# Two-patty electric hamburger maker

## Who needs it, and why
Small households want fresh hamburgers without a smoking pan or an oven. They need a mains table-top cooker that grills patties between two hot plates under a hinged lid.

## What it must do
- Cook one or two 113 g patties, 95 mm across, in either place, within 10 minutes and without turning.
- Hold at least 50 ml of fat and juice. The user empties it without lifting the cooker.
- Show when it is live, and when it is hot enough.
- Open with one hand, with no more than 30 N. The lid then stays open by itself and the cooker doesn't tip.

## Limits
- Footprint up to 290 × 240 mm, height up to 120 mm, without the cord.
- Mass up to 1.4 kg without the plug.
- Supply 220 to 240 V; input up to 1200 W over that range, to share a kitchen circuit.
- Users press the lid's front grip with 60 N to flatten the meat. It must neither tip nor break.
- Life: 2,000 uses, among steam, hot fat and damp cloths.

## Must fit
- European earthed sockets, with a CEE 7/7 plug (4.8 mm pins, 19 mm apart).
- IEC 60335-1 and 60335-2-9; hot-surface sign IEC 60417-5041; food-contact rules.

## Making it
- 100,000 a year.
- The maker builds small kitchen appliances. Its housing tools open in one straight line, without side slides.
- Assembly is by hand, with screwdrivers and small bench presses.

**Design reasoning**

**Two patties inside 240 mm of depth**

I start with the meat. A 95 mm patty spreads when pressed, so each cavity is 105 mm across. The lower one is 8 mm deep and the upper 7 mm, which leaves 15 mm between floors and 12.6 mm between the grill ribs. That is about 120 ml for some 108 ml of meat, so the patty touches both plates.

The cavities can lie side by side or one behind the other. At 117 mm pitch, with rim and shell, they fill an oval of 260 × 143 mm. Turned front to back, 260 mm plus about 70 mm for grip and hinge is 330 mm, far over the limit. Side by side, the cooker is 260 × 235 mm, of which 20 mm is a longer heel against tipping.

The fat has to go somewhere too. A cup in front of the cooker would add its own 86 mm and break the 240 mm limit. I put a tray under the cooker instead, sliding out forwards. The lower floors fall 2° to the front, an open gutter joins them, and one drain lies between the cavities, clear of the meat. Its bore widens downward from 9 to 10.5 mm, so nothing wedges in it. An O-ring round the spout keeps fat out of the wiring space.

**Heat, with one patty or two**

Heating 226 g of meat by 70 K takes about 52 kJ, and boiling off 45 g of water another 100 kJ. At 1000 W that is 150 s of full power, so 1000 W is enough and heat flow into the meat sets the time. Each plate gets a 500 W tubular heater, 6.6 mm thick, in a loop that runs under both cavities. At 240 V the input is 1000 × (240/230)² = 1089 W.

The plates are die-cast aluminium A380, coated with PTFE on the cooking side. Pressed sheet would be lighter, but the plates also need heater channels, screw posts, hinge knuckles and a spout, and a casting carries them all in one piece. At 100,000 a year the die is justified. It asks for walls near 2 mm, draft, and a parting plane through the hinge axis. The channel lips are cast upright and then swaged over the tube for good contact.

If the thermostat sat under one cavity, a single cold patty there would keep the heaters on while the empty side overheated. So the thermostat and both thermal fuses lie on the middle line. The thermostat opens at 185 °C and sits on the upper plate, which bears the least meat. The two 240 °C fuses, one per plate, are in series ahead of everything but a red neon. This lies across the mains at the terminal block and shows live; behind the fuses it would go dark once one had opened, although the cord was still live. A green neon across the thermostat, fed from its fused side, lights when its contacts open.

**Shells that stand next to 200 °C**

The plates' posts may reach 200 °C where they meet the shells. Under screw pressure there, a thermoplastic such as PBT, which melts near 225 °C, would creep. I choose compression-moulded, mineral-filled phenolic. It is brittle, so it gets no snap fits: screws hold it, and everything springy is another material. Cord and wire guard sit in notches that open along the tool's direction, so no side slides are needed. A 0.3 mm galvanised shield lies between each plate and its shell, pinched on the four posts. On top, a 0.4 mm stainless panel lies over a 2.5 mm air gap and carries the embossed hot sign.

**Hinge, latch and the raised lid**

Hinging the plastic shells would put every shell tolerance between the plates. I hinge the castings directly: two lugs per side in a three-cheeked fork, on 4 mm steel pins. The lug holes are 4.5 mm, so the rims can settle flat on each other. At 100° a tail on each lug meets the fork's bridge. The lid's centre is then about 82·sin 10° + 20·cos 10° = 34 mm behind the pins, and it stays open.

Five leads cross the hinge: the red lamp's live, fused live, switched live, neutral and earth. Laid in a ring, they take 2.3 × 2.70 = 6.2 mm of a glass sleeve's 6.5 mm bore. The sleeve runs inside a bought close-wound steel guard, which bows behind the hinge axis.

The latch is a PA6 leaf, 3 mm thick and about 25 mm wide, screwed under the lower handle. Its hook overlaps the lip of the handle cover by 1.9 mm. For PA6 at 1.0 to 1.4 GPa, a thumb 26 mm up the leaf needs 10 to 14 N to move the hook that far; fresh, dry nylon, near 3 GPa, needs about 31 N. The lower handle stops the leaf behind.

**Pressing on the grip**

I take the 60 N at the latch window, 99 mm in front of the middle. With the front feet only under the tub, the cooker would tip, so legs come down through the front of the lower handle, 96 mm in front. The load's moment about them is 60 × 3 = 180 N·mm, against 16 × 96 = 1,536 N·mm from the cooker's weight. The grip's very front edge sets their place: it is 114 mm out, and with legs 86 mm in front a press there would bring 60 × 28 = 1,680 N·mm against 16 × 86 = 1,376 N·mm. At the root of the lid's grip, 60 N × 27 mm on a section modulus of about 240 mm³ gives 7 MPa, low for phenolic.

**The tray**

The tray is glass-filled PBT, hanging by its flange on two ledges. A 3 mm finger on each side drops a detent 0.9 mm into a notch. Bent by that much 22 mm from its root, it strains 1.5 × 3 × 0.9 / 22² = 0.8%.

**Bought parts and order of assembly**

Heaters, thermostat, fuses, lamps, terminal block, corded plug, guard, grommets, O-ring and screws are bought.

The heaters are swaged into the plates first, and the controls screwed on. Lenses and panel go into the lid; five panel tabs are bent over, and the sixth stays straight as its earth terminal. Lamps, lamp holder and handle cover follow. The wired upper plate and its shield are screwed into the lid, and the lower plate is pinned to the upper. The pins go in from between the hinges, so a straight punch can flare their tails from outside. With the lid on its back, the lower plate is wired, its shield laid on and the base, already carrying latch and O-ring, screwed down. Terminal block, cord, terminal cover, feet and tray finish it.

**Check against the brief**

- Patties: they fit, in either place. Cooking within 10 minutes is to be tested.
- Fat: met. The tray holds about 69 ml to the brim and slides out forwards.
- Signals: met by the two lamps; the red one shows live even after a thermal fuse has opened.
- Opening force: 10 to 14 N by the sum, but missed with dry nylon, at about 31 N against 30 N. The leaf must go from 3 to 2.7 mm, for 0.9³ × 31 = 23 N, which isn't in the model yet; then to be tested with dry nylon.
- Lid stays open without tipping: met at rest. The margin is small: about 3.8 N backward at the raised grip lifts the front, so a lid thrown back against its stop is to be tested. With the rear feet 20 mm further forward, on a heel just long enough for the wiring, it would be only 2.5 N; the longer heel adds 16 × 20 / 250 = 1.3 N at the grip, 250 mm above the table. If the test still tips the cooker, the lid must stop sooner than 100°.
- Size: met, 260 × 235 × 104.4 mm, over the lenses.
- Mass: missed. I estimate 1.6 kg; the two castings and phenolic shells make it heavy. Walls near 2 mm in the castings and 2.5 mm in the shells leave little to cut, and the weight steadies the cooker, so I ask the buyer: may it stay at about 1.6 kg? The model below can't be released until the buyer has agreed.
- Input: met, 1089 W at 240 V, or 1143 W with the 5% excess that IEC 60335-1 allows.
- 60 N on the grip: strength met, with 60 × 42.5 / 240 = 11 MPa even at the front edge, and about 76 × 29 / 370 = 6 MPa where the lower handle carries the front legs, against some 50 MPa for phenolic in bending. Tipping: met, even at the very front edge, 18 mm ahead of the feet's centres, where 60 × 18 = 1,080 N·mm stands against 16 × 96 = 1,536 N·mm.
- Life of 2,000 uses, and the standards with their touch temperatures: to be tested.
- Food contact: not shown; PTFE coating and O-ring need migration tests.
- Plug and hot-surface sign: met, with 4.8 mm pins 19 mm apart, and IEC 60417-5041 embossed as a 17 mm triangle.
- Tooling: met, the shells need no side slides.
- Assembly: not shown for the heater channels; their swaging force must be worked out for a small bench press.

Other weak spots stay open. With one patty, I estimate that the empty side peaks near 250 °C, and briefly higher over the tube, which is hard on PTFE, good for about 260 °C; this needs a test, and if it gets hotter the thermostat must open lower. A dead heater means a new plate and drilled-out hinge pins. The lens flanges are clamped with no give. Tray and base have some sharp inside corners, and several screws stand close to a wall. Before tools are cut, the lens seat needs play, the corners radii and those screws more room.

design.py (build123d, millimetres) builds the pieces and their assembly, and ends with product, the parts list, where each made piece names the folder of its shop programs. Its other words: bodies: what moves as one, the first standing still; joins: how the copies of a body hold; joints: a tree, each at 0 in the pose drawn; after: joints that move first; flexible: thin and springy; stops: copies that meet at the end of a range; followers: pushed along until they touch; cables: drawn only; order: each copy with the way it comes from, and how far; show: about six seconds of the product at work; set: formed after fitting; comes_out: pulls right out; limbs: a latch, tab or flap that bends as part of its piece; carries: the load of its use; yearly: how many are made in a year; spec: the ratings, loads, sizes and flows of such a product. Part 1 of 2:

FILE: design.py
"""Twin electric hamburger maker, 230 V 1000 W."""
from functools import cache
from math import cos, radians, sin, sqrt, tan

from build123d import *


# Whole cooker
PITCH = 117  # between the cavities, and between the round ends of every oval
SHELL_R, WALL, DRAFT = 71.5, 2.5, 1
SPLIT = 62  # height at which the plates meet
RIM = 6  # from there to either shell
PLAY = 0.3
SIDES = (-1, 1)
CAVITIES = [(s * PITCH / 2, 0) for s in SIDES]
POSTS = [(s * 31, t * 54) for s in SIDES for t in SIDES]
PILOT_29, CLEAR_29, PILOT_35, CLEAR_35 = 2.6, 3.3, 3.2, 4  # for ST2.9 and ST3.5; phenolic and A380 take pilots of 0.9 d
BOSS_D, PILOT_DEPTH = 7, 11

# Lid, heights above the split
LID_TOP, HANDLE_TOP, HOOD_TOP = 41, 19, 26.5
LID_DRAFT, SHOULDER_R = 4, 18
RECESS = LID_TOP - WALL
CEILING = RECESS - WALL
HANDLE_REACH, HOOD_REACH = 114, 98
HANDLE, HOOD = (150, -HANDLE_REACH, 42), (152, HOOD_REACH, 26)  # width, reach, corner radius
WINGS = [(HANDLE, HANDLE_TOP), (HOOD, HOOD_TOP)]
HANDLE_SCREWS, HANDLE_RESTS = [(s * 26, -100) for s in SIDES], [(x, -80) for x in (-58, 0, 58)]

# Top panel, lenses and lamps
PANEL_R, PANEL_T, PANEL_EDGE = 50.5, 0.4, 2
TAB_X, TAB_W, TAB_FOOT = (-50, 0, 50), 4.8, 4
TAB_Y = PANEL_R - PANEL_T / 2
SPADE_L, RECEPTACLE_L, RECEPTACLE_Z = 7, 12, CEILING - 0.6  # earth tab for a 4.8 x 0.4 push-on receptacle
BEARER_Y, BEARER_L = (-24, 6), 170
SIGN_AT, SIGN_SIDE, SIGN_H, WAVE_PITCH = (66, 25.5), 17, 0.3, 1.5
LENS_Y, LENS_L, LENS_W, LENS_PROUD, BEZEL_W = 33, 46, 11, 1, 0.8
PRISM_PITCH, PRISM_GRID = 2.2, (7, 3)
FLANGE_W, FLANGE_T = 1.5, 1.2
GATE_X, GATE_Y, GATE_GAP = LENS_L / 4, -LENS_W / 2 - FLANGE_W, 5  # a lens's gate, and the gap for its stub in the seat
LAMP_X, LAMP_W, LAMP_D, LAMP_L, LAMP_LEAD = 12.5, 8.5, 6, 22, 1.4
HOLDER_T, HOLDER_Z = 1.5, CEILING - LAMP_D - PLAY

# Plates, depths from the split
PLATE_R, PLATE_T, PLATE_EDGE, MOAT, SKIRT = 70.5, 2, 5, 2, 9
DECK = MOAT + PLATE_T
CAVITY_D, CAVITY_DRAFT, LOWER_DEPTH, UPPER_DEPTH, FALL = 105, 8, 8, 7, 2
LOWER_FLOOR = Pos(0, 0, -LOWER_DEPTH) * Rot(FALL, 0, 0)
UPPER_FLOOR = Pos(0, 0, -UPPER_DEPTH) * Rot(-FALL, 0, 0)  # parallel to the lower floor when the lid is shut
RIB_PITCH, RIB_COUNT, RIB_FIELD = 11, 8, 42
DRAIN_Y, GUTTER_R, GUTTER_W, STEAM_W, STEAM_H = -49, 30, 15, 40, 1.2
DRAIN, DRAIN_D, SPOUT_D, SPOUT_END = (0, DRAIN_Y), 10.5, 13.5, 30  # bore and outside at the spout's tip
POST_END, SHIELD_L, SHIELD_R, SHIELD_T = 24, 200, 62, 0.3
SHIELD_NOTCH, SHIELD_WINDOW, SHIELD_CORNER, SHIELD_DRAIN = (44, 46), (36, 40), 4, 15
BEADS, BEAD_L, BEAD_W, BEAD_H = [(0, -34), (0, 27)], 160, 3, 1

# Heaters and controls
HEATER_D, HEATER_R, HEATER_END, HEATER_PIN = 6.6, 30, 20, 8
HEATER_Z = -(PLATE_T + 0.4 + HEATER_D / 2)  # from the cavity floor
CHANNEL_HALF, CHANNEL_FLARE, GROOVE_PLAY, LIP_H = 5.5, 5, 0.2, 3.6  # as cast; the lips' height from the tube's centre
SWAGE_T, SWAGE_GAP = 1.3, 4.6  # the lips as closed over the tube
PAD_END, CONTROL_SEAT = 12.4, 17  # the fuse bends its clip by 0.4
STAT_Y, FUSE_Y = -10, 6  # both lie between the cavities, so that one patty may go into either
STAT_D, STAT_H, STAT_TAB, STAT_PITCH = 16, 12, 16, 24  # KSD301 disc thermostat
STAT_SCREWS = [(s * STAT_PITCH / 2, STAT_Y) for s in SIDES]
FUSE_D, FUSE_L, CLIP_ARM = 5, 32, 14
FUSE_SCREW = (0, FUSE_Y + CLIP_ARM)
STRIP_T, CLIP_W, CLIP_TAIL, CLIP_LIP, CLIP_R = 0.4, 10, 5, 4.2, 2.4
EARTH_AT, EARTH_END, WASHER_T, RING_T, RING_L = (14, 52), 15, 0.5, 0.8, 12
EARTH_HOLE, CONTROL_HOLE, POST_HOLE = (3.3, 9.5, 4, 8), (2.5, 6.2, 3, 5.4), (PILOT_35, 11, 0, 0)  # drill, depth, tap, depth

# Hinge
HINGE_X, HINGE_Y, OPENING = 52, 82, 100
LUG_W, CHEEK_W, MIDDLE_W, LUG_PLAY = 7.5, 4, 6, 0.4  # two lugs between three cheeks
TAIL_L, TAIL_REACH = 8.5, 11
LUG_PITCH = LUG_W + MIDDLE_W + 2 * LUG_PLAY
FORK_W = LUG_PITCH + LUG_W + 2 * (LUG_PLAY + CHEEK_W)
ARM_L = HINGE_Y - CAVITY_D / 2 + 4
PIN_D, FORK_HOLE, LUG_HOLE = 4, 4.1, 4.5  # the lugs float, so that the rims lie flat on each other
PIN_HEAD_D, PIN_HEAD_H, PIN_CHAMFER, PIN_HOLLOW, PIN_HOLLOW_IN, PIN_TAIL = 7, 1.5, 0.4, 2.6, 1, 2

# Base, heights above the table
TUB_R, BASE_FLOOR, BASE_DRAFT, BASE_ROUND = 67, 20, 2, 6
BASE_RIM, BASE_TOP = SPLIT - RIM, SPLIT - SKIRT - 2  # the rim stands inside the plate's skirt; all else ends below it
BOSS_TOP, WELL_D = SPLIT - POST_END - SHIELD_T, 7.6
GRIP_REACH, GRIP_BOTTOM = 98, 36
GRIP = (146, -GRIP_REACH, 22)  # the lower handle
HEEL_W, HEEL_FRONT, HEEL_REACH, HEEL_TOP, HEEL_WALL = 116, 44, 121, 38, 4
HEEL_STEP = [(TUB_R + PLAY, BASE_TOP), (TUB_R + 1, HEEL_TOP)]
FOOT_H, SOCKET_D, STEM_L, STEM_BARB, BARB_Z = 4, 8, 8, 0.4, (2, 5)
FRONT_FEET, END_FEET, REAR_FEET = ([(s * x, y) for s in SIDES] for x, y in ((60, -96), (108, 0), (50, 113.5)))
VENTS, VENT_L, VENT_W = [(x, 28) for x in range(-84, 85, 12)], 24, 3
CHIMNEY_D, CHIMNEY_TOP = 15.4, BOSS_TOP - PLAY
SEAL_D, SEAL_CORD, SEAL_SEAT_D, SEAL_Z = 13, 2.5, 17.8, CHIMNEY_TOP - 3.2  # O-ring 13 x 2.5, squeezed by a sixth
LEAD_HOLE, LEAD_HOLE_L, LEAD_HOLE_W, KERB_H = (0, 52.5), 20, 8, 6
COVER_SCREWS = [(s * 29, 84) for s in SIDES]
BLOCK_Y, BLOCK_TOP, BLOCK_L, BLOCK_W, BLOCK_H, BLOCK_WEB, POLE_PITCH = 77, 24, 34, 18, 14, 5, 12
BLOCK_SCREWS = [(s * POLE_PITCH / 2, BLOCK_Y) for s in SIDES]

# Cord and wire guard
CORD_D, CORD_Y, CORD_Z, CORD_SQUEEZE = 6.5, 67, 14.5, 1  # H05RR-F 3G0.75
CLAMP_X, CLAMP_PITCH, CLAMP_W, CLAMP_T, CLAMP_TOOTH = 45, 16, 8, 3, 0.3
CLAMP_FACE = CORD_Z - CORD_D / 2 + CORD_SQUEEZE
CLAMP_SCREWS = [(CLAMP_X, CORD_Y + s * CLAMP_PITCH / 2) for s in SIDES]
GROMMET_NECK, GROMMET_GROOVE, GROMMET_FLANGE, GROMMET_X = 9.5, 4, 1.5, HEEL_W / 2 - WALL
LEAD_D, SLEEVE_D, GUARD_D = 2.3, 7.5, 9  # five leads take 6.2 of the sleeve's 6.5 bore; the guard's bore is 7.8
GUARD_NECK, GUARD_GROOVE, GUARD_RIM = 11.5, 5, 14  # its grommets, which the plates' skirts keep in their notches
GUARD_X, GUARD_Z = 20, SKIRT + PLAY + GUARD_RIM / 2
GUARD_BOW = 2 * GUARD_X + GUARD_D  # width of the room for its bow
BASE_GUARD, LID_GUARD = (-GUARD_X, TUB_R - 1, SPLIT - GUARD_Z), (GUARD_X, SHELL_R - 1.5, SPLIT + GUARD_Z)
PLUG_D = 37
PLUG_AT = (25, 222, PLUG_D / 2)

# Latch, from the root of its leaf
LATCH_W, LEAF_T, LEAF_LEAN, LEAF_GAP, LEAF_ROOT, LATCH_FOOT = 26, 3, 2, 0.8, 1, 3
LATCH_Y, LATCH_Z = -GRIP_REACH - LEAF_GAP, 32
LATCH_HOLES = [(s * 7, 11) for s in SIDES]
LATCH_SCREWS = [(x, LATCH_Y + y) for x, y in LATCH_HOLES]
HOOK, HOOK_LAND, HOOK_TIP, HOOK_H, HOOK_PLAY, HOOK_WINDOW = 2.2, 0.8, 1.4, 6.5, 0.8, 8
HOOK_Z = SPLIT + RIM + WALL + HOOK_PLAY - LATCH_Z
THUMB_RIBS = (22, 25, 28, 31)
LIP_Y = LATCH_Y - HOOK_Z * tan(radians(LEAF_LEAN)) - LEAF_T - PLAY
LATCH_FREE, LATCH_SWING = 3.8, 4.7  # degrees at which the hook is clear, and the leaf meets the lower handle

# Fat tray, from the rear edge of its flange
TRAY_W, TRAY_L, TRAY_DEPTH, TRAY_T, TRAY_PULL = 82, 86, 11, 1.8, 22
TRAY_EDGE, LEDGE, RAIL_L, TRAY_STOP_X = 50, 17.6, 58, 20
LEDGE_X, RAIL_X = TRAY_W / 2 + 1.5, TRAY_EDGE + 0.4  # the ledges reach 2.9 under the solid flange between the fingers
LEAD_IN, LEAD_IN_L = 3, 10  # at their mouth the rails flare outward and downward
FINGER_L, FINGER_W, FINGER_SLIT, FINGER_SWING = 28, 3, 1.6, 3.4
DETENT_R, DETENT_Y, DETENT_DEPTH = 3, -6, 0.9  # each detent reaches so far into its rail
DETENT_X = RAIL_X + DETENT_DEPTH - DETENT_R

UP = (Align.CENTER, Align.CENTER, Align.MIN)
DOWN = (Align.CENTER, Align.CENTER, Align.MAX)


def prism(outline, z0, z1, draft=DRAFT, edge=0):
    """The outline at z0, narrowing toward z1, where its edge may be rounded."""
    with BuildPart() as body:
        extrude(Pos(0, 0, z0) * outline, abs(z1 - z0), dir=(0, 0, 1), taper=draft)
        if edge:
            fillet(body.edges().group_by(Axis.Z)[-1], edge)
    return body.part if z1 > z0 else body.part.mirror(Plane.XY.offset(z0))


def slot(length, width, x=0, y=0, angle=0):
    with BuildSketch() as outline, Locations((x, y)):
        SlotOverall(length, width, rotation=angle)
    return outline.sketch


def oblong(width, y0, y1, r, x=0):
    with BuildSketch() as outline, Locations((x, (y0 + y1) / 2)):
        RectangleRounded(width, y1 - y0, r)
    return outline.sketch


def oval(r):
    return slot(PITCH + 2 * r, 2 * r)


def cones(places, d, z0, z1, draft=DRAFT):
    """Bosses or cored holes: d across at z0, widening toward z1."""
    with BuildPart() as body:
        with BuildSketch(Plane.XZ):
            Polygon((0, z0), (d / 2, z0), (d / 2 + abs(z1 - z0) * tan(radians(draft)), z1), (0, z1), align=None)
        revolve()
    return [Pos(x, y) * body.part for x, y in places]


def pilots(places, d, z0, z1):
    """Cored holes for tapping screws, d across at the mouth z0."""
    return cones(places, d, z0, z1, -0.5)


def notch(r, height, flare=3):
    """A round seat about the origin that opens toward +y."""
    x, y = r * cos(radians(flare)), -r * sin(radians(flare))
    mouth = x + (height - y) * tan(radians(flare))
    with BuildSketch() as outline:
        with BuildLine():
            ThreePointArc((-x, y), (0, -r), (x, y))
            Polyline((x, y), (mouth, height), (-mouth, height), (-x, y))
        make_face()
    return outline.sketch


def faces_at(body, z):
    return body.faces().filter_by(Plane.XY).filter_by_position(Axis.Z, z - 0.01, z + 0.01)


def wing_plan(width, reach, r, inset=0):
    """Plan of a handle or the hood; its root lies inside the oval."""
    return oblong(width - 2 * inset, min(reach, 1) + inset, max(reach, -1) - inset, r - inset)


def wing_room(wing, inset=WALL, shell_r=SHELL_R):
    """Plan of the hollow under a handle or the hood."""
    with BuildSketch() as outline:
        add(wing_plan(*wing, inset))
        add(oval(shell_r + PLAY + inset - WALL), mode=Mode.SUBTRACT)
        for amount in (-2, 2):  # rounds the two sharp corners
            offset(amount=amount)
    return outline.sketch


def lamp_windows():
    return [prism(slot(17, 8, s * LAMP_X, LENS_Y), CEILING, LID_TOP - FLANGE_T) for s in SIDES]


def guard_seat(at, turn=0):
    """The notch for a grommet of the wire guard; it opens upward unless turned."""
    with BuildPart() as seat:
        with BuildSketch(Plane(at, x_dir=(1, 0, 0), z_dir=(0, -1, 0))):
            add(notch(GUARD_NECK / 2 - 0.1, GUARD_Z - RIM + 1), rotation=turn)
        extrude(amount=GUARD_GROOVE, both=True)
    return seat.part


def hood_gap():
    return prism(oblong(GUARD_BOW, HOOD_REACH - 10, HOOD_REACH + 10, 6), RIM, HOOD_TOP - WALL, 5, 3)


def make_lid_shell():
    with BuildPart() as shell:
        add(prism(oval(SHELL_R), RIM, LID_TOP, LID_DRAFT, SHOULDER_R))
        for plan, top in WINGS:
            dome, wing = shell.part, prism(wing_plan(*plan), RIM, top, edge=2)
            add(wing)
            fillet([e for e in new_edges(dome, wing, combined=shell.part) if e.center().Z > RIM + 1], 1.5)
        room = prism(oval(SHELL_R - WALL), RIM, RECESS, LID_DRAFT, SHOULDER_R - WALL)
        add(room.split(Plane.XY.offset(CEILING), Keep.BOTTOM), mode=Mode.SUBTRACT)
        add([prism(wing_room(plan), RIM, top - WALL, edge=1) for plan, top in WINGS], mode=Mode.SUBTRACT)
        # Recess with an air gap under the panel, two bearers, and slots for the tabs
        add(prism(oval(PANEL_R + 0.8), LID_TOP, RECESS, 3), mode=Mode.SUBTRACT)
        add([prism(slot(BEARER_L, 2, 0, y), RECESS, LID_TOP, 3) for y in BEARER_Y])
        with Locations([(x, s * TAB_Y, RECESS) for x in TAB_X for s in SIDES]):
            Box(TAB_W + 2 * PLAY, 3 * PANEL_T, WALL, align=DOWN, mode=Mode.SUBTRACT)
        # Seat for the lens flanges, with a gap in its rim at each gate and a window over each lamp
        rim = 2 * FLANGE_W + PLAY
        add(prism(slot(LENS_L + rim + 4, LENS_W + rim + 4, 0, LENS_Y), RECESS, LID_TOP, 3))
        add(prism(slot(LENS_L + rim, LENS_W + rim, 0, LENS_Y), LID_TOP, LID_TOP - FLANGE_T), mode=Mode.SUBTRACT)
        gap = prism(oblong(GATE_GAP, GATE_Y - 3, GATE_Y + 1, 0.5, GATE_X), LID_TOP, RECESS, 3)
        add([Location((0, LENS_Y, 0), turn) * gap for turn in (0, 180)], mode=Mode.SUBTRACT)
        add(lamp_windows(), mode=Mode.SUBTRACT)
        # Bosses for plate, lamp holder and handle cover
        add(cones(POSTS, 9, POST_END + SHIELD_T, CEILING + 1))
        add(pilots(POSTS, PILOT_35, POST_END, CEILING - 1), mode=Mode.SUBTRACT)
        add(cones([(0, LENS_Y)], BOSS_D, HOLDER_Z, CEILING))
        add(pilots([(0, LENS_Y)], PILOT_29, HOLDER_Z, RECESS + 0.1), mode=Mode.SUBTRACT)
        keys = [slot(2 * (LAMP_X - HOLDER_T - 2 * PLAY) - LAMP_W, 2, 0, LENS_Y + s * 8) for s in SIDES]  # between the holder's cells
        add([prism(key, CEILING, CEILING - 3) for key in keys])
        add(cones(HANDLE_SCREWS, BOSS_D, RIM + WALL, HANDLE_TOP - WALL))
        add(cones(HANDLE_RESTS, 3, RIM + WALL, HANDLE_TOP - WALL))
        add(pilots(HANDLE_SCREWS, PILOT_29, RIM + WALL, HANDLE_TOP - WALL), mode=Mode.SUBTRACT)
        # Notch for the wire guard, and a gap in the hood's back wall that passes over its bow
        add(Pos(0, 0, -SPLIT) * guard_seat(LID_GUARD, 180), mode=Mode.SUBTRACT)
        add(hood_gap(), mode=Mode.SUBTRACT)
    return shell.part


def make_handle_cover():
    with BuildPart() as cover:
        add(prism(wing_room(HANDLE, WALL + PLAY), 0, WALL))
        # The front edge of the window is the latch's lip
        with BuildSketch():
            add(oblong(LATCH_W + 3, LIP_Y, LIP_Y + HOOK_WINDOW, 1))
            with Locations(HANDLE_SCREWS):
                Circle(CLEAR_29 / 2)
        extrude(amount=WALL, mode=Mode.SUBTRACT)
    return cover.part


def hot_sign():
    """The embossed warning, IEC 60417-5041: a triangle round three waves and a bar."""
    slope, half = 45, 0.5
    with BuildSketch() as wave:
        with BuildLine():
            ThreePointArc((0, -1), (0.25, -0.2), (0, 0.6))
            ThreePointArc((0, 0.6), (-0.25, 1.4), (0, 2.2))
            offset(amount=half)
        make_face()
    with BuildSketch() as outer:
        RegularPolygon(SIGN_SIDE / sqrt(3), 3, rotation=90)
        fillet(outer.vertices(), half)
    with BuildSketch() as inner:
        RegularPolygon(SIGN_SIDE / sqrt(3) - 2, 3, rotation=90)
    with BuildPart() as sign:
        add(prism(outer.sketch, 0, SIGN_H, slope))
        add(prism(inner.sketch, SIGN_H, 0, slope), mode=Mode.SUBTRACT)
        add(prism(slot(6.5, 2 * half, 0, -2.4), 0, SIGN_H, slope))
        with GridLocations(WAVE_PITCH, 0, 3, 1):
            add(prism(wave.sketch, 0, SIGN_H, slope))
    return sign.part


def panel_form(inset, bottom):
    """What lies under the panel's outer face (inset 0) or inner face (inset PANEL_T)."""
    top = LID_TOP + PANEL_T - inset
    with BuildPart() as form:
        add(prism(oval(PANEL_R - inset), bottom, top, 0, PANEL_EDGE - inset))
        add(Pos(*SIGN_AT, top) * hot_sign())
        add(prism(slot(LENS_L + 2 * BEZEL_W, LENS_W + 2 * BEZEL_W, 0, LENS_Y), top, top + SIGN_H, 45))  # rim round the lenses
    return form.part


def make_top_panel(bent=True):
    with BuildPart() as tab:  # bent outward under the lid's ceiling
        with BuildSketch(Plane.YZ) as section:
            with Locations((TAB_Y, RECESS)):
                straight = 0 if bent else TAB_FOOT + 0.2
                Rectangle(PANEL_T, WALL + PANEL_T + straight, align=(Align.CENTER, Align.MAX))
            if bent:
                with Locations((PANEL_R, CEILING)):
                    Rectangle(TAB_FOOT + PANEL_T, PANEL_T, align=(Align.MIN, Align.MAX))
                fillet(section.vertices().sort_by_distance((PANEL_R, CEILING))[0], PANEL_T)
                fillet(section.vertices().sort_by_distance((0, 0))[0], 2 * PANEL_T)
        extrude(amount=TAB_W / 2, both=True)
    with BuildPart() as panel:
        add(panel_form(0, RECESS))
        add(panel_form(PANEL_T, RECESS), mode=Mode.SUBTRACT)
        add(prism(slot(LENS_L + PLAY, LENS_W + PLAY, 0, LENS_Y), RECESS, LID_TOP + 1, 0), mode=Mode.SUBTRACT)
        add([Pos(x, 0) * Rot(0, 0, turn) * tab.part for x in TAB_X for turn in (0, 180) if x or turn])
        with Locations((0, TAB_Y, RECESS)):  # the middle rear tab stays straight, as the earth terminal
            Box(TAB_W, PANEL_T, WALL + SPADE_L, align=DOWN)
        chamfer(panel.edges().filter_by(Axis.Y).group_by(Axis.Z)[0], 0.8)
    return panel.part


def make_lens():
    """Half of the pair; the origin is the middle of the pair, under the flange."""
    top = FLANGE_T + PANEL_T + LENS_PROUD
    with BuildPart() as pyramid:
        Wedge(2, 0.6, 2, 0.9, 0.9, 1.1, 1.1, rotation=(-90, 0, 0), align=(Align.CENTER, Align.MIN, Align.CENTER))
    with BuildPart() as lens:
        add(prism(slot(LENS_L + 2 * FLANGE_W, LENS_W + 2 * FLANGE_W), 0, FLANGE_T))
        add(prism(slot(LENS_L, LENS_W), FLANGE_T, top, edge=0.8))
        split(bisect_by=Plane.YZ.offset(0.02))
        # A hollow, with prisms that spread the light
        middle = LENS_L / 4
        add(prism(oblong(20, -4, 4, 2.8, middle - 0.2), 0, FLANGE_T, 3, 0.4), mode=Mode.SUBTRACT)
        with Locations((middle, 0, FLANGE_T)), GridLocations(PRISM_PITCH, PRISM_PITCH, *PRISM_GRID):
            add(pyramid.part)
    return lens.part


def make_lamp_holder():  # two cells that shut the lamps in under the lid's ceiling
    length, width, high = LAMP_L / 2 + PLAY, LAMP_W + 2 * PLAY, LAMP_D - 0.2
    with BuildPart() as holder:
        outer = length + HOLDER_T
        add(prism(oblong(2 * LAMP_X + width + 2 * HOLDER_T + 1, -outer - 0.5, outer + 0.5, 2.5), -HOLDER_T, 0))
        for s in SIDES:
            add(prism(oblong(width + 2 * HOLDER_T, -outer, outer, 2, s * LAMP_X), 0, high))
            add(prism(oblong(width, -length, length, 0.6, s * LAMP_X), high, 0, edge=0.4), mode=Mode.SUBTRACT)
            add(prism(oblong(4.8, length - 1, outer + 1, 0.5, s * LAMP_X), high, 1.5, 3), mode=Mode.SUBTRACT)
        Hole(CLEAR_29 / 2)
    return holder.part


def hollows(wall, lower):
    """The cavities grown by wall, from their floor to 2 mm above the plate's face; an open gutter joins the lower ones."""
    depth = LOWER_DEPTH if lower else UPPER_DEPTH
    with BuildSketch() as mouth:
        Circle(CAVITY_D / 2 + wall + 2 * tan(radians(CAVITY_DRAFT)))
    with BuildSketch() as gutter:
        with BuildLine() as way:
            CenterArc((0, DRAIN_Y + GUTTER_R), GUTTER_R, 190, 160)
        SlotArc(way.wire(), GUTTER_W + 2 * wall)
    cup = prism(mouth.sketch, depth + 2, -wall, CAVITY_DRAFT, 3 + wall)
    cups = [Pos(at) * cup for at in CAVITIES]
    return cups + [prism(gutter.sketch, depth + 2, -wall, CAVITY_DRAFT, 1.5 + wall)] if lower else cups

def drain_bore():
    """It widens downward, so that nothing wedges in it."""
    return cones([DRAIN], DRAIN_D, -SPOUT_END, -LOWER_DEPTH - 1, -2)


def steam_vents():
    """A gap in the upper plate's rim at each end, away from handle and hinge."""
    ends = [oblong(14, -STEAM_W / 2, STEAM_W / 2, 1, s * (PITCH / 2 + PLATE_R - 2)) for s in SIDES]
    return [prism(end, 0, -STEAM_H, 20) for end in ends]

def control_seats(lower):
    """They stand on the backs of both cavities: pad and fence for the fuse, and a level cross for the thermostat's
    face and ears on the upper plate, which bears the least meat and gets hottest."""
    with BuildSketch() as cross, Locations((0, STAT_Y)):
        SlotOverall(STAT_PITCH + BOSS_D, BOSS_D)
        SlotOverall(STAT_D + 2, 4.5, rotation=90)
        fillet(cross.vertices().sort_by_distance((0, STAT_Y))[:4], 1)
    with BuildPart() as seats:
        add(prism(oblong(FUSE_L - 10, FUSE_Y - 2, FUSE_Y + 6, 2), -DECK, -PAD_END, 3))
        add(prism(slot(CLIP_W, 2, 0, FUSE_Y + FUSE_D / 2 + 1 + PLAY), -PAD_END, -PAD_END - FUSE_D / 2, 5))
        if not lower:
            add(prism(cross.sketch, -DECK, -CONTROL_SEAT, 2))
        add([(LOWER_FLOOR if lower else UPPER_FLOOR) * cup for cup in hollows(PLATE_T / 2, lower)], mode=Mode.SUBTRACT)
    return seats.part


def heater_channel(depth, swaged):
    """The grooved rib on a plate's back, from the cavity floor; it is open between the heater's ends.
    Its lips are cast upright round a wide groove, then swaged onto the tube along their whole length."""
    r, root, tip = HEATER_D / 2, depth - HEATER_Z, -1 if swaged else -LIP_H
    with BuildSketch() as section:
        half = [(CHANNEL_HALF + z * tan(radians(CHANNEL_FLARE)), z) for z in (tip, root)]
        Polygon(*half, *[(-x, z) for x, z in half[::-1]], align=None)
        if swaged:
            Circle(r + SWAGE_T)
            Circle(r, mode=Mode.SUBTRACT)
            Rectangle(SWAGE_GAP, HEATER_D, align=(Align.CENTER, Align.MAX), mode=Mode.SUBTRACT)
        else:
            add(Pos(0, -GROOVE_PLAY) * Rot(0, 0, 180) * notch(r + GROOVE_PLAY, HEATER_D, CHANNEL_FLARE), mode=Mode.SUBTRACT)
    with BuildPart() as channel:
        sweep(Plane.YZ.offset(HEATER_END) * Pos(HEATER_R, HEATER_Z) * section.sketch, Pos(0, 0, HEATER_Z) * heater_path())
        gap = oblong(2 * HEATER_END + 13, HEATER_R - 12, HEATER_R + 12, 2)
        add(prism(gap, HEATER_Z - HEATER_D, depth + 1, CHANNEL_FLARE), mode=Mode.SUBTRACT)
    return channel.part


def heater_path():
    x, y = PITCH / 2, HEATER_R
    with BuildLine() as path:
        Line((HEATER_END, y), (x, y))
        ThreePointArc((x, y), (x + y, 0), (x, -y))
        Line((x, -y), (-x, -y))
        ThreePointArc((-x, -y), (-x - y, 0), (-x, y))
        Line((-x, y), (-HEATER_END, y))
    return path.wire()


def knuckle(width, tail=False):
    """A hinge arm about the pin's axis; the tail meets the fork's bridge when the lid is open."""
    r = PLATE_EDGE
    with BuildPart() as body:
        with BuildSketch(Plane.YZ) as side:
            Circle(r)
            Rectangle(ARM_L, r, align=(Align.MAX, Align.MAX))
            if tail:
                heel, toe = (Vector(-run, r).rotate(Axis.Z, -OPENING) for run in (r - 0.5, TAIL_L))
                Polygon((0, -r), (TAIL_REACH - 0.5, -r), (TAIL_REACH, 0), (TAIL_REACH - 0.7, toe.Y),
                        toe, heel, (0, heel.Y), align=None)
                fillet(side.vertices().sort_by_distance((TAIL_REACH, -r))[0], 3)
        extrude(amount=width, both=True)
        plan = oblong(width, -ARM_L - 2, 3 * r, 1)
        add(prism(plan, 0, 2 * r, 2) + prism(plan, 0, -2 * r, 2), mode=Mode.INTERSECT)
    return body.part


@cache
def plate_casting(lower, swaged):
    """The face is at z = 0, which is also the die's parting; the back points down."""
    floor, depth = (LOWER_FLOOR, LOWER_DEPTH) if lower else (UPPER_FLOOR, UPPER_DEPTH)
    skirt = PLATE_R if lower else PLATE_R - WALL  # the lower one laps over the base's rim, the upper one enters the lid
    with BuildPart() as deck:
        add(prism(oval(skirt), 0, -SKIRT, 2))
        if not lower:
            add(prism(oval(PLATE_R), 0, -PLATE_EDGE, 2))
            fillet(faces_at(deck, -PLATE_EDGE)[0].inner_wires()[0].edges(), 0.6)
        add(prism(oval(skirt - PLATE_T), -SKIRT, -DECK, 5), mode=Mode.SUBTRACT)
    with BuildPart() as plate:
        add([floor * body for body in (heater_channel(depth, swaged), *hollows(PLATE_T, lower))])
        split(bisect_by=Plane.XY.offset(-MOAT - 1), keep=Keep.BOTTOM)
        add(prism(slot(26, 4, 0, -HEATER_R), HEATER_Z - depth, -DECK, 3), mode=Mode.SUBTRACT)  # cores the channel out
        add(deck.part)
        with Locations([(s * HINGE_X, HINGE_Y) for s in SIDES]):
            add(prism(oblong(FORK_W - CHEEK_W, -ARM_L, -PLATE_EDGE - 0.5, 1), 0, -PLATE_EDGE, 3))  # bridge
            with GridLocations(FORK_W - CHEEK_W if lower else LUG_PITCH, 0, 2, 1):
                add(knuckle(CHEEK_W) if lower else knuckle(LUG_W, tail=True))
            if lower:
                add(knuckle(MIDDLE_W))
        # Cooking side: a moat inside the rim, a lip round each cavity, grill ribs
        add(prism(oval(PLATE_R - 2.5), 0, -MOAT, 20), mode=Mode.SUBTRACT)
        add(cones(CAVITIES, CAVITY_D + 5, 0, -MOAT, 20))
        fillet(faces_at(plate, -MOAT).edges(), 1.5)
        if lower:
            add(cones([DRAIN], SPOUT_D, -SPOUT_END, -depth - 2, 1.5))
            chamfer(faces_at(plate, -SPOUT_END).edges(), 0.5)  # leads into the seal
        add([floor * body for body in hollows(0, lower)], mode=Mode.SUBTRACT)
        across = [(i - (RIB_COUNT - 1) / 2) * RIB_PITCH for i in range(RIB_COUNT)]
        ribs = [prism(slot(2 * sqrt(RIB_FIELD**2 - x**2), 4.4, x, 0, 90), -0.2, 1.2, 45) for x in across]
        add([floor * Pos(at) * rib for at in CAVITIES for rib in ribs])
        add(cones([EARTH_AT], 8.5, -EARTH_END, -DECK, 1.5))
        add(cones([EARTH_AT], 3, -EARTH_END, 8 - EARTH_END, -2), mode=Mode.SUBTRACT)
        add(cones([FUSE_SCREW], 6, -CONTROL_SEAT, -DECK, 2))
        if lower:
            add(cones(POSTS, BOSS_D, -POST_END, -DECK, 1.2))
            add(cones(POSTS, 2.6, -POST_END, 7 - POST_END, -2), mode=Mode.SUBTRACT)
            add(drain_bore(), mode=Mode.SUBTRACT)
        else:
            add(cones(POSTS, 8.5, -POST_END, -DECK, 1.2))
            add(cones(POSTS, CLEAR_35, -MOAT, -POST_END, 2), mode=Mode.SUBTRACT)
            add(steam_vents(), mode=Mode.SUBTRACT)
        fillet(faces_at(plate, -DECK).edges(), 0.8)
        add(control_seats(lower))
    return plate.part


def plate_holes(lower):
    """Drilled holes in a plate's back: mouth, drill, depth, tap, depth."""
    holes = [((*EARTH_AT, -EARTH_END), *EARTH_HOLE), ((*FUSE_SCREW, -CONTROL_SEAT), *CONTROL_HOLE)]
    posts = [((x, y, -POST_END), *POST_HOLE) for x, y in POSTS]
    thermostat = [((x, y, -CONTROL_SEAT), *CONTROL_HOLE) for x, y in STAT_SCREWS]
    return holes + (posts if lower else thermostat)


def finished_plate(lower, swaged):
    with BuildPart() as plate:
        add(plate_casting(lower, swaged))
        for at, d, depth, tap, tap_depth in plate_holes(lower):
            with Locations(at):
                Cylinder(d / 2, depth, align=UP, mode=Mode.SUBTRACT)
                with Locations((0, 0, depth)):
                    Cone(d / 2, 0, 0.3 * d, align=UP, mode=Mode.SUBTRACT)
                if tap:
                    Cylinder(tap / 2, tap_depth, align=UP, mode=Mode.SUBTRACT)
        with Locations(Plane((0, HINGE_Y, 0), z_dir=(1, 0, 0))):
            Hole((FORK_HOLE if lower else LUG_HOLE) / 2)
    return plate.part


def make_lower_plate():
    return finished_plate(lower=True, swaged=True)


def make_upper_plate():
    return finished_plate(lower=False, swaged=True)


def make_hinge_pin(staked=True):
    with BuildPart() as pin:
        Cylinder(PIN_HEAD_D / 2, PIN_HEAD_H, align=DOWN)
        chamfer(pin.edges().sort_by(Axis.Z)[0], PIN_CHAMFER)
        Cylinder(PIN_D / 2, FORK_W, align=UP)
        with Locations((0, 0, FORK_W)):
            Cylinder(*((2.8, 0.7) if staked else (PIN_D / 2, PIN_TAIL)), align=UP)
        if not staked:
            chamfer(pin.edges().sort_by(Axis.Z)[-1], PIN_CHAMFER)  # finds the knuckles
        with Locations((0, 0, FORK_W - PIN_HOLLOW_IN)):
            Cylinder(PIN_HOLLOW / 2, PIN_D, align=UP, mode=Mode.SUBTRACT)
    return pin.part


def make_heat_shield():  # one shape for lid and base; the beads point away from the plate
    width, front = SHIELD_NOTCH
    beads = [prism(slot(BEAD_L + 2 * BEAD_H, BEAD_W + 2 * BEAD_H, *at), 0, -BEAD_H, 45) for at in BEADS]
    with BuildPart() as shield:
        with BuildSketch() as plan:
            SlotOverall(SHIELD_L, 2 * SHIELD_R)
            add(oblong(width, front, 2 * SHIELD_R, SHIELD_CORNER), mode=Mode.SUBTRACT)
            fillet(plan.vertices().sort_by_distance((0, 2 * SHIELD_R))[:2], SHIELD_CORNER)
            with Locations((0, STAT_Y)):
                RectangleRounded(*SHIELD_WINDOW, SHIELD_CORNER, mode=Mode.SUBTRACT)
            with Locations(POSTS):
                Circle(CLEAR_35 / 2, mode=Mode.SUBTRACT)
            with Locations(DRAIN):
                Circle(SHIELD_DRAIN / 2, mode=Mode.SUBTRACT)
        extrude(amount=-SHIELD_T)
        add([Pos(0, 0, -SHIELD_T) * bead for bead in beads])
        add(beads, mode=Mode.SUBTRACT)
    return shield.part


def make_fuse_clip():  # the origin is its screw hole
    reach = FUSE_D / 2 + CLIP_ARM
    with BuildPart() as clip:
        with BuildSketch(Plane.YZ) as side:
            Polygon((-CLIP_TAIL, 0), (-CLIP_TAIL, -STRIP_T), (reach + STRIP_T, -STRIP_T),
                    (reach + STRIP_T, CLIP_LIP), (reach, CLIP_LIP), (reach, 0), align=None)
            fillet(side.vertices().sort_by_distance((reach, 0))[0], CLIP_R)
            fillet(side.vertices().sort_by_distance((reach + STRIP_T, -STRIP_T))[0], CLIP_R + STRIP_T)
        extrude(amount=CLIP_W / 2, both=True)
        Hole(CLEAR_29 / 2)
    return clip.part


def terminal_room(inset):
    """Plan of the recess in the heel, which goes round the rear feet."""
    with BuildSketch() as outline:
        with Locations((0, (HEEL_FRONT + HEEL_REACH) / 2)):
            Rectangle(HEEL_W - 2 * inset, HEEL_REACH - HEEL_FRONT - 2 * inset)
        with Locations([(s * HEEL_W / 2, HEEL_REACH) for s in SIDES]):
            Rectangle(24 + 2 * inset, 24 + 2 * inset, mode=Mode.SUBTRACT)
        fillet(outline.vertices(), 3)
    return outline.sketch


def rail_plan(inner, outer, rear, front):
    """Plan of the right rail, or of its window; the outer side flares toward the mouth."""
    with BuildSketch() as outline:
        Polygon((inner, rear), (inner, front), (outer + LEAD_IN, front), (outer, LEAD_IN_L - RAIL_L), (outer, rear), align=None)
        fillet(outline.vertices(), 0.5)
    return outline.sketch


def rail_windows():
    """Openings through which the core forms the tray's ledges, their ramps and the detent notches."""
    top, mouth, low = BASE_FLOOR + WALL, -RAIL_L - 1, LEDGE - LEAD_IN
    with BuildPart() as windows:
        add(prism(rail_plan(LEDGE_X - 0.6, RAIL_X, 0.1, mouth), top, low - 1))
        with BuildSketch(Plane.YZ):
            Polygon((mouth, low - 2), (1, low - 2), (1, LEDGE), (LEAD_IN_L - RAIL_L, LEDGE), (mouth, low), align=None)
        extrude(amount=2 * RAIL_X, mode=Mode.SUBTRACT)
        add(cones([(DETENT_X, DETENT_Y)], 2 * DETENT_R + 0.2, LEDGE, top))
        mirror(about=Plane.YZ)
    return windows.part


def make_base_shell():
    floor, roof, grip = BASE_FLOOR + WALL, HEEL_TOP - WALL, BASE_TOP - WALL
    with BuildPart() as shell:
        # Heel: terminal box and rear feet, stepped down to let the hood swing
        add(prism(oblong(HEEL_W, HEEL_FRONT, HEEL_REACH, 8), BASE_TOP, FOOT_H))
        with BuildSketch(Plane.YZ):
            Polygon(*HEEL_STEP, (HEEL_REACH + 1, HEEL_TOP), (HEEL_REACH + 1, BASE_TOP), align=None)
        extrude(amount=HEEL_W, both=True, mode=Mode.SUBTRACT)
        add(prism(terminal_room(HEEL_WALL), FOOT_H, roof), mode=Mode.SUBTRACT)
        add(prism(terminal_room(HEEL_WALL - 1), FOOT_H, FOOT_H + WALL), mode=Mode.SUBTRACT)
        add(cones(COVER_SCREWS, BOSS_D, FOOT_H + WALL, roof))
        add(cones(BLOCK_SCREWS, BOSS_D + 1, BLOCK_TOP, roof))
        add(prism(slot(CLAMP_PITCH + CLAMP_W + 1, CLAMP_W + 1, CLAMP_X, CORD_Y, 90), roof, CLAMP_FACE))
        # Tub with its rim, and lower handle
        add(prism(oval(TUB_R), BASE_TOP, BASE_FLOOR, BASE_DRAFT, BASE_ROUND))
        add(prism(oval(TUB_R), BASE_TOP, BASE_RIM, BASE_DRAFT))
        add(prism(wing_plan(*GRIP), BASE_TOP, GRIP_BOTTOM, edge=1))
        add(prism(wing_room(GRIP, WALL + 0.5, TUB_R), GRIP_BOTTOM, grip, edge=1), mode=Mode.SUBTRACT)
        add(prism(oval(TUB_R - WALL), BASE_RIM, floor, BASE_DRAFT, BASE_ROUND - WALL), mode=Mode.SUBTRACT)
        # Two bosses and a rib carry the latch's foot
        add(cones(LATCH_SCREWS, BOSS_D, LATCH_Z, grip))
        add(prism(slot(LATCH_W, 3.2, 0, 3 - GRIP_REACH), grip, LATCH_Z))
        # Legs through the handle's front and under both ends, and sockets for the feet
        add(cones(FRONT_FEET, SOCKET_D + 2 * WALL, FOOT_H, BASE_TOP))
        add(cones(END_FEET, SOCKET_D + 2 * WALL, FOOT_H, BASE_FLOOR, 3))
        for places, top in ((FRONT_FEET, grip - 1), (END_FEET, BASE_FLOOR - 1), (REAR_FEET, roof - 2)):
            add(cones(places, SOCKET_D, FOOT_H, top, -0.5), mode=Mode.SUBTRACT)
        # Screw wells under the plate's posts, and a sealed chimney round its spout
        add(cones(POSTS, WELL_D + 4.5, BOSS_TOP, floor - 1))
        add(cones(POSTS, WELL_D, BOSS_TOP - WALL, BASE_FLOOR - 1), mode=Mode.SUBTRACT)
        add(cones(POSTS, CLEAR_35, BOSS_TOP - WALL, BOSS_TOP), mode=Mode.SUBTRACT)
        add(cones([DRAIN], SEAL_SEAT_D + 4, CHIMNEY_TOP, floor))
        add(cones([DRAIN], SEAL_SEAT_D, SEAL_Z, CHIMNEY_TOP, 0.5), mode=Mode.SUBTRACT)
        add(cones([DRAIN], CHIMNEY_D, SEAL_Z, BASE_FLOOR, 4), mode=Mode.SUBTRACT)
        # End stops and rails of the tray
        add([prism(slot(24, 3, s * TRAY_STOP_X, 1.5), BASE_FLOOR, LEDGE - WALL) for s in SIDES])
        rail = prism(rail_plan(LEDGE_X, RAIL_X + 3, 3, -RAIL_L), BASE_FLOOR, LEDGE - LEAD_IN - 1.2, 2)
        add([rail, rail.mirror(Plane.YZ)])
        add(rail_windows(), mode=Mode.SUBTRACT)
        # Vents, which also drain the tub, and the kerbed way for the leads
        with BuildSketch(Plane.XY.offset(BASE_FLOOR)), Locations(VENTS):
            SlotOverall(VENT_L, VENT_W, rotation=90)
        extrude(amount=WALL, mode=Mode.SUBTRACT)
        add(prism(slot(LEAD_HOLE_L + 2 * WALL, LEAD_HOLE_W + 2 * WALL, *LEAD_HOLE), floor, floor + KERB_H))
        add(prism(slot(LEAD_HOLE_L, LEAD_HOLE_W, *LEAD_HOLE), BASE_FLOOR, floor + KERB_H), mode=Mode.SUBTRACT)
        add(cones(CLAMP_SCREWS[:1], 6, CLAMP_FACE + PILOT_DEPTH + 2, floor - 1))  # caps the clamp's inner screw
        for places, z in ((COVER_SCREWS, FOOT_H + WALL), (BLOCK_SCREWS, BLOCK_TOP),
                          (CLAMP_SCREWS, CLAMP_FACE), (LATCH_SCREWS, LATCH_Z)):
            add(pilots(places, PILOT_29, z, z + PILOT_DEPTH), mode=Mode.SUBTRACT)
        # Seats for the cord and the wire guard
        with BuildSketch(Plane.YZ.offset(CLAMP_X)), Locations((CORD_Y, CORD_Z)):
            add(notch(CORD_D / 2, CORD_D), rotation=180)
        extrude(amount=CLAMP_W / 2 + 1, both=True, mode=Mode.SUBTRACT)
        with BuildSketch(Plane.YZ.offset(HEEL_W / 2)), Locations((CORD_Y, CORD_Z)):
            add(notch(GROMMET_NECK / 2 - 0.1, CORD_Z), rotation=180)
        extrude(amount=-HEEL_WALL - 1, mode=Mode.SUBTRACT)
        add(guard_seat(BASE_GUARD), mode=Mode.SUBTRACT)
    return shell.part


def make_terminal_cover():
    with BuildPart() as cover:
        add(prism(terminal_room(HEEL_WALL - 1 + PLAY), 0, WALL))
        # A tongue closes the notch under the cord's grommet
        half = GROMMET_NECK / 2 - 0.1
        add(prism(oblong(3, CORD_Y - half, CORD_Y + half, 0.5, GROMMET_X), 0, CORD_Z - GROMMET_NECK / 2 - FOOT_H))
        with Locations(COVER_SCREWS):
            Hole(CLEAR_29 / 2)
    return cover.part


def make_cord_clamp():
    with BuildPart() as bar:
        add(prism(slot(CLAMP_PITCH + CLAMP_W, CLAMP_W, angle=90), 0, -CLAMP_T, edge=0.5))
        add([prism(slot(5, 1.4, s * CLAMP_W / 4, 0, 90), 0, CLAMP_TOOTH, 30) for s in SIDES])  # teeth bite the sheath
        with GridLocations(0, CLAMP_PITCH, 1, 2):
            Hole(CLEAR_29 / 2)
    return bar.part


def leaf_point(out, z):
    """(y, z) of a point that lies so far in front of the leaf's back."""
    return (-out - z * tan(radians(LEAF_LEAN)), z)


def make_latch():
    foot, top = LATCH_HOLES[0][1] + 5, HOOK_Z + HOOK_H
    with BuildPart() as latch:
        with BuildSketch(Plane.YZ) as side:
            Polygon((foot, -LATCH_FOOT), (foot + 0.1, 0), (0, 0), leaf_point(0, top), leaf_point(HOOK_TIP, top),
                    leaf_point(LEAF_T + HOOK, HOOK_Z + HOOK_LAND), leaf_point(LEAF_T + HOOK, HOOK_Z),
                    leaf_point(LEAF_T, HOOK_Z), leaf_point(LEAF_T, -LATCH_FOOT), align=None)
            fillet(side.vertices().sort_by_distance((0, 0))[0], LEAF_ROOT)
            fillet(side.vertices().sort_by_distance((-LEAF_T, -LATCH_FOOT))[0], LATCH_FOOT)
            with Locations([leaf_point(LEAF_T - 0.4, z) for z in THUMB_RIBS]):
                Circle(1)
        extrude(amount=LATCH_W, both=True)
        add(prism(oblong(LATCH_W, -foot, 2 * foot, 1), top, -LATCH_FOOT), mode=Mode.INTERSECT)
        with Locations(LATCH_HOLES):
            Hole(CLEAR_29 / 2)
    return latch.part


def tray_pan(inset):
    return prism(oblong(TRAY_W - 2 * inset, inset - TRAY_L - 2, -2 - inset, 8 - inset), TRAY_T, inset - TRAY_DEPTH, 3, 4 - inset)

def make_fat_tray():
    front = -TRAY_L - TRAY_PULL
    with BuildPart() as tray:
        with BuildSketch() as flange:
            Rectangle(2 * TRAY_EDGE, -front, align=(Align.CENTER, Align.MAX))
            fillet(flange.vertices().group_by(Axis.Y)[0], 18)
            # A spring finger with a pointed tip and a detent on each side
            chamfer(flange.vertices().group_by(Axis.Y)[-1], FINGER_W)
            with Locations([(s * DETENT_X, DETENT_Y) for s in SIDES]):
                Circle(DETENT_R)
            with Locations([(s * (TRAY_EDGE - FINGER_W - FINGER_SLIT / 2), 0) for s in SIDES]):
                SlotOverall(2 * FINGER_L, FINGER_SLIT, rotation=90, mode=Mode.SUBTRACT)
        extrude(amount=TRAY_T)
        with Locations([(s * TRAY_EDGE, 0) for s in SIDES]):  # the fingers clear ledge and end wall
            Box(2 * FINGER_W + FINGER_SLIT, 2 * FINGER_L, 2 * PLAY, mode=Mode.SUBTRACT)
            Box(2 * FINGER_W + FINGER_SLIT, 2, 2 * TRAY_T, mode=Mode.SUBTRACT)
        add(tray_pan(0))
        add(tray_pan(TRAY_T), mode=Mode.SUBTRACT)
        add(prism(slot(60, 2, 0, front + 2), 0, -8))  # finger lip
    return tray.part


def make_foot():
    with BuildPart() as foot:
        Cylinder(6, FOOT_H, align=DOWN)
        fillet(foot.edges().sort_by(Axis.Z)[0], 1.5)
        Cylinder(SOCKET_D / 2, STEM_L, align=UP)
        chamfer(foot.edges().sort_by(Axis.Z)[-1], 0.6)
        with Locations([(0, 0, z) for z in BARB_Z]):  # barbed rings, squeezed in the socket
            Cone(SOCKET_D / 2 + STEM_BARB, SOCKET_D / 2, 2, align=UP)
        add(cones([(0, 0)], 3.5, 0, STEM_L), mode=Mode.SUBTRACT)
    return foot.part


# Bought parts
def make_heater():
    with BuildPart() as heater:
        with BuildSketch(Plane.YZ.offset(HEATER_END)), Locations((HEATER_R, 0)):
            Circle(HEATER_D / 2)
        sweep(path=heater_path())
        with Locations([Plane((s * HEATER_END, HEATER_R, 0), z_dir=(-s, 0, 0)) for s in SIDES]):
            Cylinder(2.6, 4, align=UP)  # silicone end seal
            Cylinder(1, HEATER_END - HEATER_PIN, align=UP)  # terminal pin
    return heater.part


def make_thermostat():  # its sprung bracket is drawn screwed down, level with the face
    with BuildPart() as stat:
        Cylinder(STAT_D / 2, STAT_H, align=DOWN)
        with BuildSketch():
            SlotOverall(STAT_PITCH + 7, 7, rotation=90)
            with GridLocations(0, STAT_PITCH, 1, 2):
                Circle(CLEAR_29 / 2, mode=Mode.SUBTRACT)
        extrude(amount=-STRIP_T)
        with Locations([(s * (STAT_TAB - 6), 0, -STAT_H) for s in SIDES]):
            Box(12, 4.8, 0.8)  # DIN 46244 tabs
    return stat.part


def make_thermal_fuse():
    with BuildPart() as fuse:
        Cylinder(FUSE_D / 2, FUSE_L - 10, rotation=(0, 90, 0))
        Cylinder(1.2, FUSE_L, rotation=(0, 90, 0))  # crimps
    return fuse.part


def make_lamp():  # bulb and resistor side by side in one sleeve
    with BuildPart() as lamp:
        with BuildSketch(Plane.XZ):
            SlotOverall(LAMP_W, LAMP_D)
        extrude(amount=LAMP_L / 2, both=True)
        fillet(lamp.edges().group_by(Axis.Y)[0], 2)
        with Locations([(s * LAMP_LEAD, LAMP_L / 2, 0) for s in SIDES]):
            Cylinder(0.7, 8, rotation=(90, 0, 0))
    return lamp.part


def make_terminal_block():  # three poles along y, each with two screw clamps
    with BuildPart() as block:
        Box(BLOCK_L, BLOCK_W, BLOCK_H, align=DOWN)
        fillet(block.edges().filter_by(Axis.Z), 2)
        with Locations(Plane((0, 0, -BLOCK_H), z_dir=(0, 0, -1))), GridLocations(POLE_PITCH, 0, 2, 1):
            CounterBoreHole(CLEAR_29 / 2, 3.2, BLOCK_H - BLOCK_WEB)
        with Locations((0, 0, -BLOCK_H / 2)), GridLocations(POLE_PITCH, BLOCK_W, 3, 2):
            Cylinder(1.5, 8, rotation=(90, 0, 0), mode=Mode.SUBTRACT)
        with Locations((0, 0, -BLOCK_H)), GridLocations(POLE_PITCH, 10, 3, 2):
            Cylinder(2, 6, mode=Mode.SUBTRACT)
    return block.part


def make_earth_ring():
    with BuildPart() as ring:
        with BuildSketch():
            Circle(4)
            Rectangle(RING_L, 3, align=(Align.MAX, Align.CENTER))
            Circle(2.15, mode=Mode.SUBTRACT)
        extrude(amount=-RING_T)
        with Locations((2.5 - RING_L, 0, -RING_T)):
            Cylinder(1.9, 5, rotation=(0, 90, 0))
    return ring.part


def make_earth_receptacle():
    with BuildPart() as receptacle:
        Box(TAB_W + 1, 2, SPADE_L, align=DOWN)
        Cylinder(1, RECEPTACLE_L, align=DOWN)  # crimp
        Box(TAB_W, PANEL_T, SPADE_L - 0.4, align=DOWN, mode=Mode.SUBTRACT)
    return receptacle.part


def make_drain_seal():
    with BuildPart() as seal:
        Torus((SEAL_D + SEAL_CORD) / 2, SEAL_CORD / 2, align=UP)
    return seal.part


def make_toothed_washer():
    with BuildPart() as washer:
        Cylinder(4, WASHER_T, align=DOWN)
        Hole(2.15)
    return washer.part


def make_grommet(grips, neck, groove, rim):
    with BuildPart() as grommet:
        Cylinder(neck / 2, groove)
        with Locations([(0, 0, s * (groove + GROMMET_FLANGE) / 2) for s in SIDES]):
            Cylinder(rim / 2, GROMMET_FLANGE)
        Hole((grips - 0.5) / 2)  # tight on the cord or the guard
    return grommet.part


def make_plug():  # CEE 7/7: brass pins of 4.8 at 19, drawn in one with the body
    with BuildPart() as plug:
        with BuildSketch(Plane.XZ):
            Polygon((0, 0), (4.5, 0), (6, 18), (13, 26), (15, 40), (PLUG_D / 2, 42), (PLUG_D / 2, 59), (0, 59), align=None)
        revolve()
        with Locations([(0, s * 9.5, 59) for s in SIDES]):
            Cylinder(2.4, 19, align=UP)
        fillet(plug.edges().group_by(Axis.Z)[-1], 2)
        with Locations((10, 0, 59)):  # earth socket, and the grooves of the two earth strips
            Hole(2.6, 15)
        with Locations([(s * PLUG_D / 2, 0, 59) for s in SIDES]):
            Box(5, 5, 30, mode=Mode.SUBTRACT)
    return plug.part


def make_screw(d, length):
    head_d, head_h, point = {2.9: (5.5, 2.4, 1.1), 3: (5.6, 2.4, 0.3), 3.5: (6.6, 2.9, 1.4), 4: (8, 3.1, 0.4)}[d]
    with BuildPart() as screw:
        Cylinder(head_d / 2, head_h, align=UP)
        fillet(screw.edges().sort_by(Axis.Z)[-1], head_h / 2)
        Cylinder(d / 2, length, align=DOWN)
        chamfer(screw.edges().sort_by(Axis.Z)[0], point)
        with Locations((0, 0, head_h)), PolarLocations(0, 2, angular_range=180):
            Box(head_d / 2, 0.7, head_h, mode=Mode.SUBTRACT)
    return screw.part


def from_below(places, z):
    return [Location((x, y, z), (180, 0, 0)) for x, y in places]


LID = LOWER = Pos(0, 0, SPLIT)
UPPER = LID * Rot(0, 180, 0)
PLATES = [LOWER, UPPER]
HEATERS = [LOWER * LOWER_FLOOR * Pos(0, 0, HEATER_Z), UPPER * UPPER_FLOOR * Pos(0, 0, HEATER_Z)]
EARTHS = [plate * Pos(*EARTH_AT, -EARTH_END) for plate in PLATES]
FUSES = [plate * Pos(0, FUSE_Y, -PAD_END - FUSE_D / 2) for plate in PLATES]
THERMOSTAT = UPPER * Location((0, STAT_Y, -CONTROL_SEAT), -90)
RECEPTACLE = LID * Pos(0, TAB_Y, RECEPTACLE_Z)
LAMP_Z = SPLIT + HOLDER_Z + LAMP_D / 2

if __name__ == "__main__":
    lens, lamp, heater, shield = make_lens(), make_lamp(), make_heater(), make_heat_shield()
    pin, foot, fuse, clip = make_hinge_pin(), make_foot(), make_thermal_fuse(), make_fuse_clip()
    grommet = make_grommet(CORD_D, GROMMET_NECK, GROMMET_GROOVE, 12)
    guard_grommet = make_grommet(GUARD_D, GUARD_NECK, GUARD_GROOVE, GUARD_RIM)
    ring, washer, earth_screw = make_earth_ring(), make_toothed_washer(), make_screw(4, 8)
    screw, long_screw, control_screw = make_screw(2.9, 9.5), make_screw(2.9, 13), make_screw(3, 5)
    lid_screw, base_screw = make_screw(3.5, 32), make_screw(3.5, 13)
    fuse_seat, *stat_seats = from_below([FUSE_SCREW, *STAT_SCREWS], -CONTROL_SEAT - STRIP_T)
    assembly = Compound(children=[
        Pos(0, 0, 0) * make_base_shell(),  # Base shell-1
        LOWER * make_lower_plate(),  # Lower plate-1
        UPPER * make_upper_plate(),  # Upper plate-1
        LID * make_lid_shell(),  # Lid shell-1
        LID * make_top_panel(),  # Top panel-1
        LID * Location((0, LENS_Y, LID_TOP - FLANGE_T), 180) * lens,  # Red lens-1
        LID * Pos(0, LENS_Y, LID_TOP - FLANGE_T) * lens,  # Green lens-1
        Pos(-LAMP_X, LENS_Y, LAMP_Z) * lamp,  # Power lamp-1
        Pos(LAMP_X, LENS_Y, LAMP_Z) * lamp,  # Ready lamp-1
        LID * Pos(0, LENS_Y, HOLDER_Z) * make_lamp_holder(),  # Lamp holder-1
        LID * Pos(0, 0, RIM) * make_handle_cover(),  # Handle cover-1
        *[at * heater for at in HEATERS],  # Heater
        *[plate * Pos(0, 0, -POST_END) * shield for plate in PLATES],  # Heat shield
        *[Location((s * (HINGE_X - FORK_W / 2), HINGE_Y, SPLIT), (0, 90 * s, 0)) * pin for s in SIDES],  # Hinge pin
        THERMOSTAT * make_thermostat(),  # Thermostat-1
        *[at * fuse for at in FUSES],  # Thermal fuse
        *[plate * Location((*FUSE_SCREW, -CONTROL_SEAT), 180) * clip for plate in PLATES],  # Fuse clip
        *[at * washer for at in EARTHS],  # Toothed washer
        *[at * Pos(0, 0, -WASHER_T) * ring for at in EARTHS],  # Earth ring
        *[at * Location((0, 0, -WASHER_T - RING_T), (180, 0, 0)) * earth_screw for at in EARTHS],  # Earth screw
        RECEPTACLE * make_earth_receptacle(),  # Earth receptacle-1
        Pos(*DRAIN, SEAL_Z) * make_drain_seal(),  # Drain seal-1
        Pos(0, LATCH_Y, LATCH_Z) * make_latch(),  # Latch-1
        Pos(0, 0, LEDGE) * make_fat_tray(),  # Fat tray-1
        Pos(0, BLOCK_Y, BLOCK_TOP) * make_terminal_block(),  # Terminal block-1
        Pos(CLAMP_X, CORD_Y, CLAMP_FACE) * make_cord_clamp(),  # Cord clamp-1
        Pos(0, 0, FOOT_H) * make_terminal_cover(),  # Terminal cover-1
        *[Location(at, (90, 0, 0)) * guard_grommet for at in (BASE_GUARD, LID_GUARD)],  # Guard grommet
        Location((GROMMET_X, CORD_Y, CORD_Z), (0, 90, 0)) * grommet,  # Grommet-1
        Location(PLUG_AT, (0, -90, 0)) * make_plug(),  # Plug-1
        *[Pos(x, y, FOOT_H) * foot for x, y in FRONT_FEET + END_FEET + REAR_FEET],  # Foot
        *[at * lid_screw for at in from_below(POSTS, SPLIT + MOAT)],  # Lid screw
        *[at * base_screw for at in from_below(POSTS, BOSS_TOP - WALL)],  # Base screw
        *[plate * fuse_seat * control_screw for plate in PLATES],  # Control screw
        *[UPPER * at * control_screw for at in stat_seats],  # Control screw
        *[at * long_screw for at in from_below(BLOCK_SCREWS, BLOCK_TOP - BLOCK_WEB)],  # Block screw
        LID * Location((0, LENS_Y, HOLDER_Z - HOLDER_T), (180, 0, 0)) * screw,  # Screw-1
        *[at * screw for at in from_below(HANDLE_SCREWS, SPLIT + RIM)],  # Screw
